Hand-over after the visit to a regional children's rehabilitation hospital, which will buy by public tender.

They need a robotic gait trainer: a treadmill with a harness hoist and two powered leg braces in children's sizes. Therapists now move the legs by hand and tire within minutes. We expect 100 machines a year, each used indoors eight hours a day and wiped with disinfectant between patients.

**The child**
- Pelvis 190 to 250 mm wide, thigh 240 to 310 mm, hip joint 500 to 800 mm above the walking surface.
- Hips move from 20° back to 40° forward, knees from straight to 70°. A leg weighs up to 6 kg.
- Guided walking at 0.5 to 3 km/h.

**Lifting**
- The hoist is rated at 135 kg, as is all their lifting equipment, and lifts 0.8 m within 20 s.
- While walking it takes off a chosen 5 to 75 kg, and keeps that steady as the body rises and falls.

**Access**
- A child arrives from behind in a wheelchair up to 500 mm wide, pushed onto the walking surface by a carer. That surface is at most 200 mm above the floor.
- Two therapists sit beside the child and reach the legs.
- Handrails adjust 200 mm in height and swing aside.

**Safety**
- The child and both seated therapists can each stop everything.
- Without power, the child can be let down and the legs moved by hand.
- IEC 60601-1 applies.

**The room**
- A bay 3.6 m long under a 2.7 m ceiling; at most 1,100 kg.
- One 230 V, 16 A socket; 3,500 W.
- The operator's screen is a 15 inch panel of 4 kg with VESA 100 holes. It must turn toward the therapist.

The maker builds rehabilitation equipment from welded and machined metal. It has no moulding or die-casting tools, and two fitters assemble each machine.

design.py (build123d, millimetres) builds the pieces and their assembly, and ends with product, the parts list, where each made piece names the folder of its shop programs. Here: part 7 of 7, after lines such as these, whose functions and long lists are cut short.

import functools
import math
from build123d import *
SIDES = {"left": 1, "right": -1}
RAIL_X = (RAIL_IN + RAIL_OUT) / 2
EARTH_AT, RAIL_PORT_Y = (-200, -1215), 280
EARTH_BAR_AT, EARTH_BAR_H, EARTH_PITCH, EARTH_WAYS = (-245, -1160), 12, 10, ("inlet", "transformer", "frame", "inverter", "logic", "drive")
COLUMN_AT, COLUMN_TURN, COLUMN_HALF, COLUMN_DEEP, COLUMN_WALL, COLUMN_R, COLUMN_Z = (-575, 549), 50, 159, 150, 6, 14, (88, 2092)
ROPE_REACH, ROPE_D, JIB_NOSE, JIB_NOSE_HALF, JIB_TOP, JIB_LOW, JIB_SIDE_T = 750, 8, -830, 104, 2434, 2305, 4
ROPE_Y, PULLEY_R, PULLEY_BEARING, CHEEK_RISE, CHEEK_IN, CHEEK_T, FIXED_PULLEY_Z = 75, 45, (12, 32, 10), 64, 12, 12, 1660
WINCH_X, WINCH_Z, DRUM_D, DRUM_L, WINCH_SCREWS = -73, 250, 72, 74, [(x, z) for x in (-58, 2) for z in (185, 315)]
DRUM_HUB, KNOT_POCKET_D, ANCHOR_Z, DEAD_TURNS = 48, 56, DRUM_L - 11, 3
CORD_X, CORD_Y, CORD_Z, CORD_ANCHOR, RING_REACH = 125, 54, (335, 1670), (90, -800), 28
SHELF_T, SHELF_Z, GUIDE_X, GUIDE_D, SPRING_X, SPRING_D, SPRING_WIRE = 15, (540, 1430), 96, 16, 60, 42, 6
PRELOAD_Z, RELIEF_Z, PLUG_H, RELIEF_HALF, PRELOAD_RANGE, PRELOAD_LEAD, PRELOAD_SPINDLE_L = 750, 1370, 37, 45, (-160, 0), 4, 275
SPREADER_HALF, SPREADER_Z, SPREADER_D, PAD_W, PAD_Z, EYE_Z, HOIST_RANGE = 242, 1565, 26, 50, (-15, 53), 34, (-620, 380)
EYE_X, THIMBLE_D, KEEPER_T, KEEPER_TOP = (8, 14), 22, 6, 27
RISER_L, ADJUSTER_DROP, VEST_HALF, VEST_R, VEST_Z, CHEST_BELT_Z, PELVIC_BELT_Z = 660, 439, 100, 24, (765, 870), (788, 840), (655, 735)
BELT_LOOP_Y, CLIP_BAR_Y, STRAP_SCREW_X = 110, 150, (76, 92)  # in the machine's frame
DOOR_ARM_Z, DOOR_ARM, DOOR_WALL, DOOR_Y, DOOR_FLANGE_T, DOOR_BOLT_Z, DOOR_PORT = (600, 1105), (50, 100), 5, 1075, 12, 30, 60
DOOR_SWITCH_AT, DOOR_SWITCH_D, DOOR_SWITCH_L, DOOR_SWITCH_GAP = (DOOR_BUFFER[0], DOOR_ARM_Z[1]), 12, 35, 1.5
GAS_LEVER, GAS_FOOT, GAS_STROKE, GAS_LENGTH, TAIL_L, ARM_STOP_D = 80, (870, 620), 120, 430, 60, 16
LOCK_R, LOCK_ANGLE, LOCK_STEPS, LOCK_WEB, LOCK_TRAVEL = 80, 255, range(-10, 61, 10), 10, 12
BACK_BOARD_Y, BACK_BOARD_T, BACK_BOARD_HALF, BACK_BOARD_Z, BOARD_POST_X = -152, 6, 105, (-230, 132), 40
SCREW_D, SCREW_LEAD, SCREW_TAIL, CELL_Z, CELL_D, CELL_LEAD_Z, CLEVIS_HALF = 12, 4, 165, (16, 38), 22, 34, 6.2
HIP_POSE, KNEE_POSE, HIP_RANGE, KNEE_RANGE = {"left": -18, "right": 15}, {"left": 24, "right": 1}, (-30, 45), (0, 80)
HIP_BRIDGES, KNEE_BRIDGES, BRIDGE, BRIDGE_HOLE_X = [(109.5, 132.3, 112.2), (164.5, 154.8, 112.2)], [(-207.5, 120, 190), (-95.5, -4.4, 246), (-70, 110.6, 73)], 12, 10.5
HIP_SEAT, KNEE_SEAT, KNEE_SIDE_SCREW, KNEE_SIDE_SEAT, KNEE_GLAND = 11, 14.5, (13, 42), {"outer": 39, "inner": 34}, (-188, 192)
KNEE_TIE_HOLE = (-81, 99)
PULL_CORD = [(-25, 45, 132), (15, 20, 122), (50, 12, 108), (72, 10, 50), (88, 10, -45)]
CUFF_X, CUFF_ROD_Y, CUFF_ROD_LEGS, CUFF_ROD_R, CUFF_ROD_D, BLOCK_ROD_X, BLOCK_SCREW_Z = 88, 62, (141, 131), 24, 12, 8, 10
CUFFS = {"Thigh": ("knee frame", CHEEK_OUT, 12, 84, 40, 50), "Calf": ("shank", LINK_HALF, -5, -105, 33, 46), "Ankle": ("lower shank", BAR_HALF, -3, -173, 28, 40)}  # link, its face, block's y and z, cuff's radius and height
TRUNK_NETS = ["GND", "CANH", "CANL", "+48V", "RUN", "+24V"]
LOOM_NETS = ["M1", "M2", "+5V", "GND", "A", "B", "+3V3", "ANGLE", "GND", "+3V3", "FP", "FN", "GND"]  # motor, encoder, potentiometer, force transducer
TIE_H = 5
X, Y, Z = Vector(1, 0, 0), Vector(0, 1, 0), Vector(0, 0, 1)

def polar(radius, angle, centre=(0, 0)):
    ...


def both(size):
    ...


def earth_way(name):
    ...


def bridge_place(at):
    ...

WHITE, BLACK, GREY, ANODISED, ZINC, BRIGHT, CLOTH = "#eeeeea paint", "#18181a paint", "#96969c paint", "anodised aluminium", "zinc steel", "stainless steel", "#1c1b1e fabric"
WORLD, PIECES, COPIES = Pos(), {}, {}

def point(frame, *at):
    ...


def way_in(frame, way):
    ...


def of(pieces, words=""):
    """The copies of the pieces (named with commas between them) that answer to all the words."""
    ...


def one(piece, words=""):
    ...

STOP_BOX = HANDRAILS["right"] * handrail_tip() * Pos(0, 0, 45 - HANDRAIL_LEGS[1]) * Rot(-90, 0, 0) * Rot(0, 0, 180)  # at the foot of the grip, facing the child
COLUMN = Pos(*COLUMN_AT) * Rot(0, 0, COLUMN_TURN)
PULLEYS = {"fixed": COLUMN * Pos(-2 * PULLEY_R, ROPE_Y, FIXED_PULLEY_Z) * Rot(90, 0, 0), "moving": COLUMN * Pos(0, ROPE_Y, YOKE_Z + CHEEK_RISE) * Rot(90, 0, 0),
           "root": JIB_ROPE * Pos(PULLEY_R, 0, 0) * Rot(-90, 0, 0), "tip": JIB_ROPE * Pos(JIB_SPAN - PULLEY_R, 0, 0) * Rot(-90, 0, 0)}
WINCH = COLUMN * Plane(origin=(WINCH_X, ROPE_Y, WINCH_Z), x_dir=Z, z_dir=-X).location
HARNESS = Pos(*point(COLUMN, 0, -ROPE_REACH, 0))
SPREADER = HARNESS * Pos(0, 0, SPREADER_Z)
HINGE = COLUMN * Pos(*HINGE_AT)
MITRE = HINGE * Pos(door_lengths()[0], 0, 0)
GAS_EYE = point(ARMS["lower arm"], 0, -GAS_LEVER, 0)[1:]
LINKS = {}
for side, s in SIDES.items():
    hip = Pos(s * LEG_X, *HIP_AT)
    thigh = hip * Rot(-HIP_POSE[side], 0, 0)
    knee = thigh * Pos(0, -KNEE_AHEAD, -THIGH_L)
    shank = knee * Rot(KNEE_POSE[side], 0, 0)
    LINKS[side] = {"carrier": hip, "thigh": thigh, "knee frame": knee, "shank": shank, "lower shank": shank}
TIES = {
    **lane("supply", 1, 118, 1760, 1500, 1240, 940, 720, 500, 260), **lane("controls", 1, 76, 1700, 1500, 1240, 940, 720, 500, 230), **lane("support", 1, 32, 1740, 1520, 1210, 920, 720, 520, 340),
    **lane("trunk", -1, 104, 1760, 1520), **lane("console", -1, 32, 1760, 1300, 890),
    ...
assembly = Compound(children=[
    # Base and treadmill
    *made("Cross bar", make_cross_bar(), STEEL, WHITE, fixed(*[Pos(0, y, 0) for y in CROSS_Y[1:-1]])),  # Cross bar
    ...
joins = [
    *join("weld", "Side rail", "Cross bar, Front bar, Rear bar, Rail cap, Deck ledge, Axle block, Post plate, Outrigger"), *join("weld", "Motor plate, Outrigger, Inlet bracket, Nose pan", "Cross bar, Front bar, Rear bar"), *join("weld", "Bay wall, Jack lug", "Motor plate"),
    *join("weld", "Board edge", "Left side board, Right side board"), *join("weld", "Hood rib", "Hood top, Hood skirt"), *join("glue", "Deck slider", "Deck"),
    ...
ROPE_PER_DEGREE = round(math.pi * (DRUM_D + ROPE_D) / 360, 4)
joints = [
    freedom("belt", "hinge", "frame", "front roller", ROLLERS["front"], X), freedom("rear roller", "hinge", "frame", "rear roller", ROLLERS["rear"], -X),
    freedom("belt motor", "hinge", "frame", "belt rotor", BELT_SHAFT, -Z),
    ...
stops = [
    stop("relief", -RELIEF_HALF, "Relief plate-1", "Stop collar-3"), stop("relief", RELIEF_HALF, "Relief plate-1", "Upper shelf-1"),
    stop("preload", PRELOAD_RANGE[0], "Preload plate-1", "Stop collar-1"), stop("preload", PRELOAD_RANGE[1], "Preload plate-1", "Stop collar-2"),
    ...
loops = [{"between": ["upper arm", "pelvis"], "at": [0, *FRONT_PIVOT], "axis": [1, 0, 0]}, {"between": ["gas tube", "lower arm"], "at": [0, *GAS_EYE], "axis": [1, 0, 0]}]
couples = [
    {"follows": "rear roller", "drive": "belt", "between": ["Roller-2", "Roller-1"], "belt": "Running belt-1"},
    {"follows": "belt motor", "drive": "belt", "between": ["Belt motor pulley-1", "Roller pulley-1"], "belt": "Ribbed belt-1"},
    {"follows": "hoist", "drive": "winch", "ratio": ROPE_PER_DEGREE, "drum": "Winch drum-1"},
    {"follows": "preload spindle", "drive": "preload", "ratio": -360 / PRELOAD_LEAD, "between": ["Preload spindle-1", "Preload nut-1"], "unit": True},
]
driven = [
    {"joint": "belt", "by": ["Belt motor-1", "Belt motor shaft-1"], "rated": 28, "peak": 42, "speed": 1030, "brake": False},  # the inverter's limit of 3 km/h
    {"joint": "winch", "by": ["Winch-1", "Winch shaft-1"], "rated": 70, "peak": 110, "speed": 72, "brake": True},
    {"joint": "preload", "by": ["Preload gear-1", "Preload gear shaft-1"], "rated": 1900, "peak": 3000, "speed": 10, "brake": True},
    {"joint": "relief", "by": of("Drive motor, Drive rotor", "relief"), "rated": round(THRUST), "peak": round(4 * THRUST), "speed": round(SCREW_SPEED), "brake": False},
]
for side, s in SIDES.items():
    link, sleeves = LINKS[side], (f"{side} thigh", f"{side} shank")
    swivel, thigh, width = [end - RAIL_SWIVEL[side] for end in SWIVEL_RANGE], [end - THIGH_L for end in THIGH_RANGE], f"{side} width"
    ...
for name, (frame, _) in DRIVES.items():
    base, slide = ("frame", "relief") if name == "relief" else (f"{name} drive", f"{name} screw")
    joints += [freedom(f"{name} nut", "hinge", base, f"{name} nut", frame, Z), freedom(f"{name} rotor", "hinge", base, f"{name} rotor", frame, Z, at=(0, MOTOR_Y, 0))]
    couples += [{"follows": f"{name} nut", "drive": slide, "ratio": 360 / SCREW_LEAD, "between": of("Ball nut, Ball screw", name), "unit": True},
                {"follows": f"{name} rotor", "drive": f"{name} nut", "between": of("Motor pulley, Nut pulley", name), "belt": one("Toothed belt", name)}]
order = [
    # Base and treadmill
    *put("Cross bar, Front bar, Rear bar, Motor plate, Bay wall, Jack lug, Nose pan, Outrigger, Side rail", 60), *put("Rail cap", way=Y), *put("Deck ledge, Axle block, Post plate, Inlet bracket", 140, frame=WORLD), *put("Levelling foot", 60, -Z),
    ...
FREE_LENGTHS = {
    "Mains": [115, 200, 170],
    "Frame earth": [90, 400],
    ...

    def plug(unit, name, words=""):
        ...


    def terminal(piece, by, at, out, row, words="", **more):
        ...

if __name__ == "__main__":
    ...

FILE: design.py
    def tied(prefix, d, shift=0, **more):
        return {name: {"tie": copy, "at": point(place, 0, shift, TIE_H + d / 2), "along": way_in(place, X), **more} for (name, (_, place, *_)), copy in zip(TIES.items(), of("Tie mount")) if name.startswith(prefix)}

    def down(lane):
        return [f"{lane} {i}" for i in range(1, 8)]

    def gland(piece, words):
        place = COPIES[one(piece, words)]["place"]
        return {"by": one(piece, words), "at": point(place, 0, 0, 18), "along": way_in(place, Z)}

    def cable(kind, d, start, end, *cores, first=1):
        return {"kind": kind, "d": d, "from": start, "to": end, "cores": [[net, str(first + i), str(1 + i), colour, amps] for i, (net, colour, amps) in enumerate(cores)]}

    def signals(*nets):
        return [(net, colour, 0.1) for net, colour in zip(nets, ("white", "brown", "green", "yellow", "grey", "pink", "blue"))]

    def harness(name, after, ends, holds, runs, wires=(), cables=()):
        """Each run gets its free lengths from the cutting list, in turn."""
        lengths, cut = iter(FREE_LENGTHS.get(name, [])), []
        for run in runs:
            run = run if isinstance(run, dict) else {"via": run}
            cut.append({**run, "via": [item for stage in run["via"][:-1] for item in ([stage, next(lengths, 0)] if isinstance(stage, str) else [stage])] + run["via"][-1:]})
        return {"name": name, "after": after, "ends": ends, "holds": holds, "runs": cut, "wires": list(wires), "cables": list(cables)}

    def leg_loom(side):
        s, hip, knee, board = SIDES[side], LINKS[side]["carrier"], LINKS[side]["knee frame"], one("Leg board", side)
        hand, ends, wires, screened = "AB"[s < 0], {}, [], []
        for name, ref in (("hip", "J2"), ("knee", "J3")):
            words = f"{side} {name}"
            ends |= {name: {"board": board, "ref": ref}, f"{name} motor": plug("Drive motor", "power", words), f"{name} force": terminal("Force transducer", "lead", (0, -CELL_D / 2, CELL_LEAD_Z), Z - Y, X, words, pitch=1),
                     f"{name} angle": {"on": one("Potentiometer", words), "by": "lead", "at": point((hip, knee)[name == "knee"], s * 32.5, 0, 13), "out": way_in((hip, knee)[name == "knee"], Z), "row": way_in((hip, knee)[name == "knee"], Y), "pitch": 1}}
            nets = [net if net in ("+5V", "+3V3", "GND") else f"{name.upper()}_{net}" for net in LOOM_NETS]
            wires += [[net, f"{name}.{i + 1}", f"{name} motor.{i + 1}", f"AWG{20 if i < 2 else 28} flex {colour}", 3.2 if i < 2 else 0.05] for i, (net, colour) in enumerate(zip(nets, "red black orange blue yellow green".split()))]
            screened += [cable("3x0.08 screened flex cable", 2, name, f"{name} angle", *signals(*nets[6:9]), first=7), cable(GAUGE_CABLE, 1.8, name, f"{name} force", *signals(*nets[9:]), first=10)]
        holds = {**tied(side, 8),
                 "bridge": {"tie": one("Bridge", f"{side} hip"), "at": point(hip * bridge_place(HIP_BRIDGES[0]), s * 17, 0, -10), "along": way_in(hip * bridge_place(HIP_BRIDGES[0]), -Y)},
                 "strut": {"tie": one(f"Hip cheek {hand}", side), "at": point(hip, s * 21.5, 88, 30), "along": way_in(hip, -Y)},
                 "nose": {"tie": one(f"Hip cheek {hand}", side), "at": point(hip, s * 33.5, -10, 81), "along": way_in(hip, -Y)},
                 "gland": {"by": one("Knee grommet", side), "at": point(knee, 0, *KNEE_GLAND), "along": way_in(knee, -Z)},
                 "fork": {"at": point(knee, s * 3, KNEE_GLAND[0] + 3, KNEE_GLAND[1] - 20), "along": way_in(knee, (s, 1, -3))},
                 "cheek": {"tie": one(f"Knee cheek {hand}", side), "at": point(knee, s * 21, *polar(7, 252, KNEE_TIE_HOLE)), "along": way_in(knee, (0, 3, -1))}}
        hanger = f"{side} hanger"
        runs = [{"via": ["hip", hanger], "cover": "braid"}, {"via": ["knee", hanger], "cover": "braid"}, [hanger, point(hip, s * 6, 272, 100), "hip motor"], [hanger, point(hip, s * 17, 240, 113), point(hip, s * 18, 170, 118), "bridge", point(hip, s * 30, 35, 82), "nose"],
                ["bridge", point(hip, s * 21, 106, 70), "strut", "hip force"], ["nose", point(hip, s * 34, 18, 50), "hip angle"], {"via": ["nose", "gland"], "cover": "grey conduit 7"}, ["gland", "fork", "knee motor"],
                ["fork", point(knee, s * 20, -130, 128), "cheek", point(knee, s * 15, -38, 80), "knee force"], ["cheek", point(knee, s * 27, -48, 65), point(knee, s * 33, -25, 35), "knee angle"]]
        return harness(f"{side.title()} leg", one("Hanger lever", side), ends, holds, runs, wires, screened)

    def earthed(name):
        return terminal("Earth bar", "ferrule", (earth_way(name), 0, EARTH_BAR_H), Z, X)

    LIVE, NEUTRAL, EARTH, MAIN_EARTH = "1.5 mm2 brown", "1.5 mm2 blue", "1.5 mm2 green-yellow", "2.5 mm2 green-yellow"
    STOP_NETS = "STOP_1", "STOP_1_BACK", "STOP_2", "STOP_2_BACK"
    SERVO = [("M1", "red 0.75 mm2", 3.2), ("M2", "black 0.75 mm2", 3.2), *signals("+5V", "GND", "A", "B")]
    GAUGE, GAUGE_CABLE = signals("EXC", "SIG+", "SIG-", "AGND"), "4x0.05 screened flex cable"  # twisted cores; the screen is crimped with the ground core at the plug
    named = lambda prefix, cores: [(f"{prefix}_{net}", colour, amps) for net, colour, amps in cores]
    harnesses = [
        harness("Mains", "Mains inlet-1",
                {"inlet": terminal("Mains inlet", "spade 6.3", (0, 50, 10), Y, X, pitch=10), "primary": {**plug("Transformer", "in"), "amps": 16}, "earth": earthed("inlet"), "case": earthed("transformer")}, {},
                [["earth", "inlet"], {"via": ["inlet", "primary"], "cover": "sleeve"}, ["case", "primary"]],
                [["L", "inlet.1", "primary.1", "2.5 mm2 brown", 15.5], ["N", "inlet.2", "primary.2", "2.5 mm2 blue", 15.5], ["PE", "inlet.3", "earth.1", MAIN_EARTH], ["PE", "case.1", "primary.3", MAIN_EARTH]]),
        harness("Frame earth", "Mains inlet-1", {"bar": earthed("frame"), "earth": terminal("Earth screw", "ring M4", (0, 0, -1), Y, Z), "hood": terminal("Earth tab", "spade 6.3", (0, 6, 0.4), Y, X)}, {},
                [["bar", "earth"], ["earth", [-195, -1190, 125], [-190, -1240, 215], [-172, -1285, 130], "hood"]], [["PE", "bar.1", "earth.1", MAIN_EARTH], ["PE", "earth.1", "hood.1", EARTH]]),
        *[harness(f"{unit} mains", "Mains inlet-1", {"outlet": plug("Transformer", load), "load": plug(unit, "in"), "earth": earthed(load)}, {}, [{"via": ["outlet", "load"], "cover": "sleeve"}, ["earth", *way, "load"]],
                  [[f"{load.upper()}_L", "outlet.1", "load.1", LIVE, amps], [f"{load.upper()}_N", "outlet.2", "load.2", NEUTRAL, amps], ["PE", "earth.1", "load.3", EARTH]])
          for unit, load, amps, way in (("Inverter", "inverter", 8.6, [[-200, -1145, 170], [-105, -1135, 225]]), ("Drive supply", "drive", 5.8, [[-185, -1175, 175]]), ("Logic supply", "logic", 0.5, [[-190, -1150, 145], [40, -1150, 150]]))],
        harness("Belt motor", "Mains inlet-1", {"inverter": plug("Inverter", "out"), "motor": plug("Belt motor", "power")}, {}, [{"via": ["inverter", "motor"], "cover": "braid"}],
                [[net, f"inverter.{pin}", f"motor.{pin}", f"1.5 mm2 {colour}", 6 * (pin < 4)] for pin, (net, colour) in enumerate((("U", "black"), ("V", "brown"), ("W", "grey"), ("PE", "green-yellow")), 1)]),
        harness("Belt encoder", "Mains inlet-1", {"inverter": plug("Inverter", "encoder"), "motor": plug("Belt motor", "encoder")}, {}, [["inverter", "motor"]],
                cables=[cable("4x0.14 screened cable", 4.2, "inverter", "motor", *signals("BELT_5V", "BELT_GND", "BELT_A", "BELT_B"))]),
        harness("Supply", "Preload gear screw-1",
                {"power": plug("Controller", "supply"), "command": plug("Controller", "inverter"), "drive": plug("Drive supply", "out"), "logic": plug("Logic supply", "out"), "inverter": plug("Inverter", "control"),
                 "stops": plug("Controller", "seat stops"), **{f"{side} stop": terminal("Seat stop", "spade 2.8", (0, 0, -34), -Z, X, side, pitch=5) for side in SIDES}}, {**tied("supply", 14, after="Console lug-1"), **tied("seat", 4)},
                [["power", "supply 1"], ["command", "supply 1"], ["stops", "supply 1"],
                 {"via": [*down("supply"), point(COLUMN, 40, 66, 75), "supply 8", [-480, 400, 40], [-RAIL_X, RAIL_PORT_Y + 10, 55], [-RAIL_X, RAIL_PORT_Y, 77], [-RAIL_X, RAIL_PORT_Y - 12, 105], *[[-RAIL_X, y, 92] for y in (100, -400, -800)], "supply mouth", [-440, -1275, 160], "supply 9"], "cover": "braid"},
                 {"via": ["supply 9", [-200, -1225, 205], "drive"], "cover": "ties"}, ["supply 9", [-50, -1250, 200], "logic"], ["supply 9", [-150, -1200, 215], "inverter"],
                 ["supply 9", [-385, -1160, 210], "seat right", "right stop"], ["supply 9", [-330, -1265, 215], [-100, -1285, 150], "seat nose", [330, -1250, 150], [RAIL_X, -1200, 215], "seat left", "left stop"]],
                [*[[net, f"drive.{pin}", f"power.{pin}", f"2.5 mm2 {colour}", 11] for pin, (net, colour) in enumerate(2 * [("+48V", "red"), ("GND", "black")], 1)],
                 ["+24V", "logic.1", "power.5", "0.75 mm2 orange", 3], ["GND", "logic.2", "power.6", "0.75 mm2 black", 3]],
                [cable("7x0.14 screened twisted pair cable", 5, "command", "inverter", *signals("STO_1", "STO_1_BACK", "STO_2", "STO_2_BACK", "RS485_A", "RS485_B", "RS485_GND")),
                 *[cable("4x0.14 cable", 3.6, "stops", f"{side} stop", *named(side.upper(), signals(*STOP_NETS)), first=first) for side, first in zip(SIDES, (1, 5))]]),
        harness("Weight support", "Preload gear screw-1",
                {**{name: plug("Controller", name) for name in ("winch", "preload", "relief", "gauges", "door")}, "winch motor": plug("Winch", "power"), "preload motor": plug("Preload gear", "power"), "relief motor": plug("Drive motor", "power", "relief"),
                 "rope force": terminal("Rope transducer", "lead", (0, -18, 20), -Y, X, pitch=1), "drive force": terminal("Force transducer", "lead", (0, CELL_D / 2, CELL_LEAD_Z), Z + Y, X, "relief", pitch=1),
                 "door switch": terminal("Door switch", "lead", (0, 0, -DOOR_SWITCH_L), -Z, X, pitch=1)}, tied("support", 14),
                [*[[name, point(COLUMN, 85, 92, 1835), "support 1"] for name in ("winch", "preload", "relief")], {"via": ["gauges", point(COLUMN, 85, 92, 1835), "support 1"], "cover": "sleeve"}, {"via": down("support"), "cover": "sleeve"},
                 ["support 2", point(COLUMN, 70, 25, 1400), "rope force"], ["support 2", point(COLUMN, 90, 25, 1300), "drive force"], ["support 3", point(COLUMN, 70, 32, 1050), "relief motor"],
                 ["support 7", point(COLUMN, 95, 45, 295), "preload motor"], ["support 7", "winch motor"], ["door", point(COLUMN, 85, 92, 1835), "support 1"], ["support 3", "door switch"]],
                [],
                [*[cable(GAUGE_CABLE, 1.8, "gauges", end, *named(end.split()[0].upper(), GAUGE), first=first) for end, first in (("rope force", 1), ("drive force", 5))],
                 cable("6x0.75 cable", 7, "winch", "winch motor", ("WINCH_M1", "red", 4), ("WINCH_M2", "black", 4), ("BRAKE", "orange", 0.5), *signals("GND", "END_TOP", "END_LOW")),
                 *[cable("6x0.25 cable", 6, name, f"{name} motor", *named(name.upper(), SERVO)) for name in ("preload", "relief")],
                 cable("3x0.14 cable", 3, "door", "door switch", ("+24V", "brown", 0.1), ("GND", "blue", 0.1), ("DOOR_SHUT", "black", 0.1))]),
        harness("Trunk", "Pivot circlip-3", {**{side: plug("Controller", side) for side in SIDES}, **{f"{side} board": {"board": one("Leg board", side), "ref": "J1", "fitted_in_place": True} for side in SIDES}},
                {**tied("trunk", 14), "column gland": gland("Trunk gland", "column"), "door gland": gland("Trunk gland", "door")},
                [*[[side, "trunk 1"] for side in SIDES], ["trunk 1", "trunk 2", "column gland", "door gland", point(HINGE, 170, 0, DOOR_ARM_Z[1] - 20), point(MITRE, 0, 0, DOOR_ARM_Z[1] - 10), [-60, DOOR_Y, DOOR_ARM_Z[1]], [-22, DOOR_Y, DOOR_ARM_Z[1]], [8, DOOR_Y + 24, DOOR_ARM_Z[1] + 16],
                                                          "trunk 3", [10, 1035, 1240], [0, 960, 1080], "trunk 4", "trunk 5", "trunk 6"], *[["trunk 6", f"{side} board"] for side in SIDES]],
                cables=[cable("6x0.25 robot cable with a screened pair", 6.6, side, f"{side} board", *zip(TRUNK_NETS, ("black 1.0 mm2", "yellow", "green", "red 1.0 mm2", "white", "orange"), (6.4, 0.1, 0.1, 6.4, 0.1, 0.3))) for side in SIDES]),
        harness("Console", "Console pivot-1", {"controller": plug("Controller", "console"), "screen": {**plug("Touch screen", "power"), "fitted_in_place": True}}, {**tied("console", 6), "gland": gland("Small gland", "console")},
                [["controller", "console 1", "console 2", "console 3", "gland", "console 4", "console 5", "screen"]],
                cables=[cable("4x0.5 twisted pair cable", 7, "controller", "screen", ("+24V", "red", 1.5), ("GND", "black", 1.5), *signals("PANEL_H", "PANEL_L"))]),
        *[harness(title, "Hand control-1", {"controller": {**plug("Controller", name), "fitted_in_place": True}, "keys": keys}, {**tied("controls", 6, shift, after="Console lug-1"), "gland": gland("Small gland", name)},
                  [["controller", *down("controls"), "controls 8", "gland"], {"via": ["gland", *hang, "keys"], "cover": cover}],
                  cables=[cable("4x0.14 flex cable", 5.8, "controller", "keys", *signals(*nets))])
          for title, name, shift, keys, hang, cover, nets in (
              ("Stop", "stop", 3.2, terminal("Stop box", "lead", (0, 0, -25), -Z, Y, pitch=1), [[-740, 370, 110], [-600, 150, 150], [-570, -60, 680]], "spiral", STOP_NETS),
              ("Hand control", "hand", -3.2, terminal("Hand control", "lead", (65, 0, 8), X, Y, pitch=1), [[-950, 200, 70]], "grey spiral", ("+24V", "GND", "KEYS_A", "KEYS_B")))],
        *[leg_loom(side) for side in SIDES],
    ]

    bodies = {}
    for name, copy in COPIES.items():
        bodies.setdefault(copy["body"], []).append(name)

    def over(body, frame, *angles):
        return [[body, point(frame, *polar(PULLEY_R, angle), 0)] for angle in angles]

    wound = round(12 * (DEAD_TURNS + HOIST_RANGE[1] / ROPE_PER_DEGREE / 360))
    coil = [point(WINCH, *polar((DRUM_D + ROPE_D) / 2 + 0.2, 90 + 30 * step), 2 + ANCHOR_Z - ROPE_D * step / 12) for step in range(wound + 1)]
    anchored = [["drum", at] for at in [point(WINCH, 0, y, 2 + ANCHOR_Z) for y in (10, KNOT_POCKET_D / 2)] + coil]
    rope = [["frame", coil[-1]], *over("frame", PULLEYS["fixed"], 180, 135, 90, 45, 0), *over("relief", PULLEYS["moving"], 180, 225, 270, 315, 360),
            *over("frame", PULLEYS["root"], 180, 225, 270), *over("frame", PULLEYS["tip"], 270, 315, 360)]
    splice = [["spreader", point(SPREADER, 0, *at)] for at in ((0, EYE_Z + 32), *[polar((THIMBLE_D + ROPE_D) / 2 + 0.2, angle, (0, EYE_Z)) for angle in range(20, -201, -44)], (0, EYE_Z + 30))]
    # The cord that frees the winch's brake, so that its centrifugal brake lets the patient down without power, and the red cord at the right rail
    release = [(*CORD_ANCHOR, JIB_LOW - JIB_SIDE_T - RING_REACH - 8), (100, -670, 1865), (136, -355, 1775), (COLUMN_HALF + 22, -35, 1693), *[(x, CORD_Y, CORD_Z[1]) for x in (COLUMN_HALF + 12, COLUMN_HALF, CORD_X + 10)],
               *[(CORD_X, CORD_Y, z) for z in (CORD_Z[1] - 12, CORD_Z[1] - 40, CORD_Z[0] + 30, CORD_Z[0] + 8)], (CORD_X - 10, CORD_Y, CORD_Z[0]), (WINCH_X + 84, CORD_Y, CORD_Z[0])]
    cords = [{"d": 4, "finish": "#e6cfc8 plastic", "through": [["frame", point(COLUMN, *at)] for at in release]},
             {"d": 4, "finish": "#c0281e plastic", "through": [["right handrail", point(STOP_BOX, *at)] for at in ((24, -28, -10), (30, -40, -45), (20, -62, -85), (-2, -66, -60), (-8, -30, -25))]}]
    # The pelvis straps' pull cords lie over the hip covers. Their clips are unhooked before the patient is hoisted.
    cords += [{"d": 6, "finish": CLOTH, "through": [["pelvis", [s * (BACK_BOARD_HALF + 9), CLIP_BAR_Y + 8, CHEST_BELT_Z[1]]], *[[f"{side} carrier", point(LINKS[side]["carrier"], s * x, y, z)] for x, y, z in PULL_CORD]]} for side, s in SIDES.items()]
    cords += [{"d": 11, "finish": CLOTH, "through": [[f"{side} carrier", point(LINKS[side]["carrier"], s * x, y, z - by)] for by in (0, 18)]} for side, s in SIDES.items() for x, y, z in PULL_CORD[-1:]]  # their end tabs
    # One stride: hip and knee flexion at each eighth, from heel strike. The lift is first unlocked, and the winch takes the weight.
    GAIT = [(20, 3), (16, 16), (3, 9), (-9, 5), (-16, 14), (-5, 48), (17, 60), (24, 22)]
    show = [{"move": {"lift lock": LOCK_TRAVEL}, "seconds": 0.3}, {"move": {"lift": 2.5, "winch": -26, "relief": -8}, "seconds": 0.8}]
    for step in range(1, 2 * len(GAIT) + 1):
        move = {"belt": 140 * step, "relief": round(-8 * math.cos(step * math.pi / 2)), "lift": 2.5 + 0.6 * (step % 4 == 2)}
        for side, phase in (("right", 0), ("left", len(GAIT) // 2)):
            hip, knee = GAIT[(step + phase) % len(GAIT)]
            move |= {f"{side} hip": hip - HIP_POSE[side], f"{side} knee": knee - KNEE_POSE[side]}
        show.append({"move": move, "seconds": 0.35, "steady": True})

    product = {
        "name": "Robotic gait trainer with child legs", "yearly": 100, "pieces": PIECES, "bodies": bodies, "joins": joins, "joints": joints, "stops": stops, "loops": loops, "couples": couples, "drives": driven,
        "springs": [{"copy": name, "from": ["preload", point(COLUMN, x, ROPE_Y, PRELOAD_Z + SHELF_T + PLUG_H)], "to": ["relief", point(COLUMN, x, ROPE_Y, RELIEF_Z - PLUG_H)]} for name, x in zip(of("Relief spring"), both(SPRING_X))]
                   + [{"copy": "Gas spring-1", "from": ["door", [0, *GAS_FOOT]], "to": ["lower arm", [0, *GAS_EYE]]}],
        "cables": [{"d": ROPE_D, "finish": "#e6cfc8 plastic", "through": part} for part in (anchored, rope + [["frame", point(HARNESS, 0, 0, JIB_LOW - 6)]], [["frame", point(HARNESS, 0, 0, JIB_LOW - 6), [0, 0, -1]], ["spreader", point(SPREADER, 0, 0, EYE_Z + THIMBLE_D / 2), [0, 0, -1]]], splice)] + cords,
        "harnesses": harnesses,
        "bends": [["Door stop sleeve-1", "Stop lug-1"]],
        "tools": [{"on": "Spreader eye-1", "at": point(SPREADER, 0, 0, 0), "payload_kg": 135},
                  *[{"on": one("Ankle cuff", side), "at": point(LINKS[side]["shank"], -s * CUFF_X, 0, CUFFS["Ankle"][3]), "payload_kg": 6} for side, s in SIDES.items()]],  # a child's leg, estimated
        "carries": [{"on": ["Deck-1"], "newtons": 1350}, {"on": [one("Rope pulley", "tip")], "newtons": 1350}, {"on": ["Ramp plate-1"], "newtons": 2000}, {"on": ["Seat plate-1"], "newtons": 900},
                    {"on": ["Hood top-1"], "newtons": 900}, {"on": ["Left side board-1"], "newtons": 1350}, {"on": ["Rail sleeve-1"], "newtons": 400}],
        "order": order,
        "show": show,
        "spec": {"grams": 1000000, "volts": 230, "watts": 3500, "mates": [["Screen stand-1", "VESA 100"]]},
    }
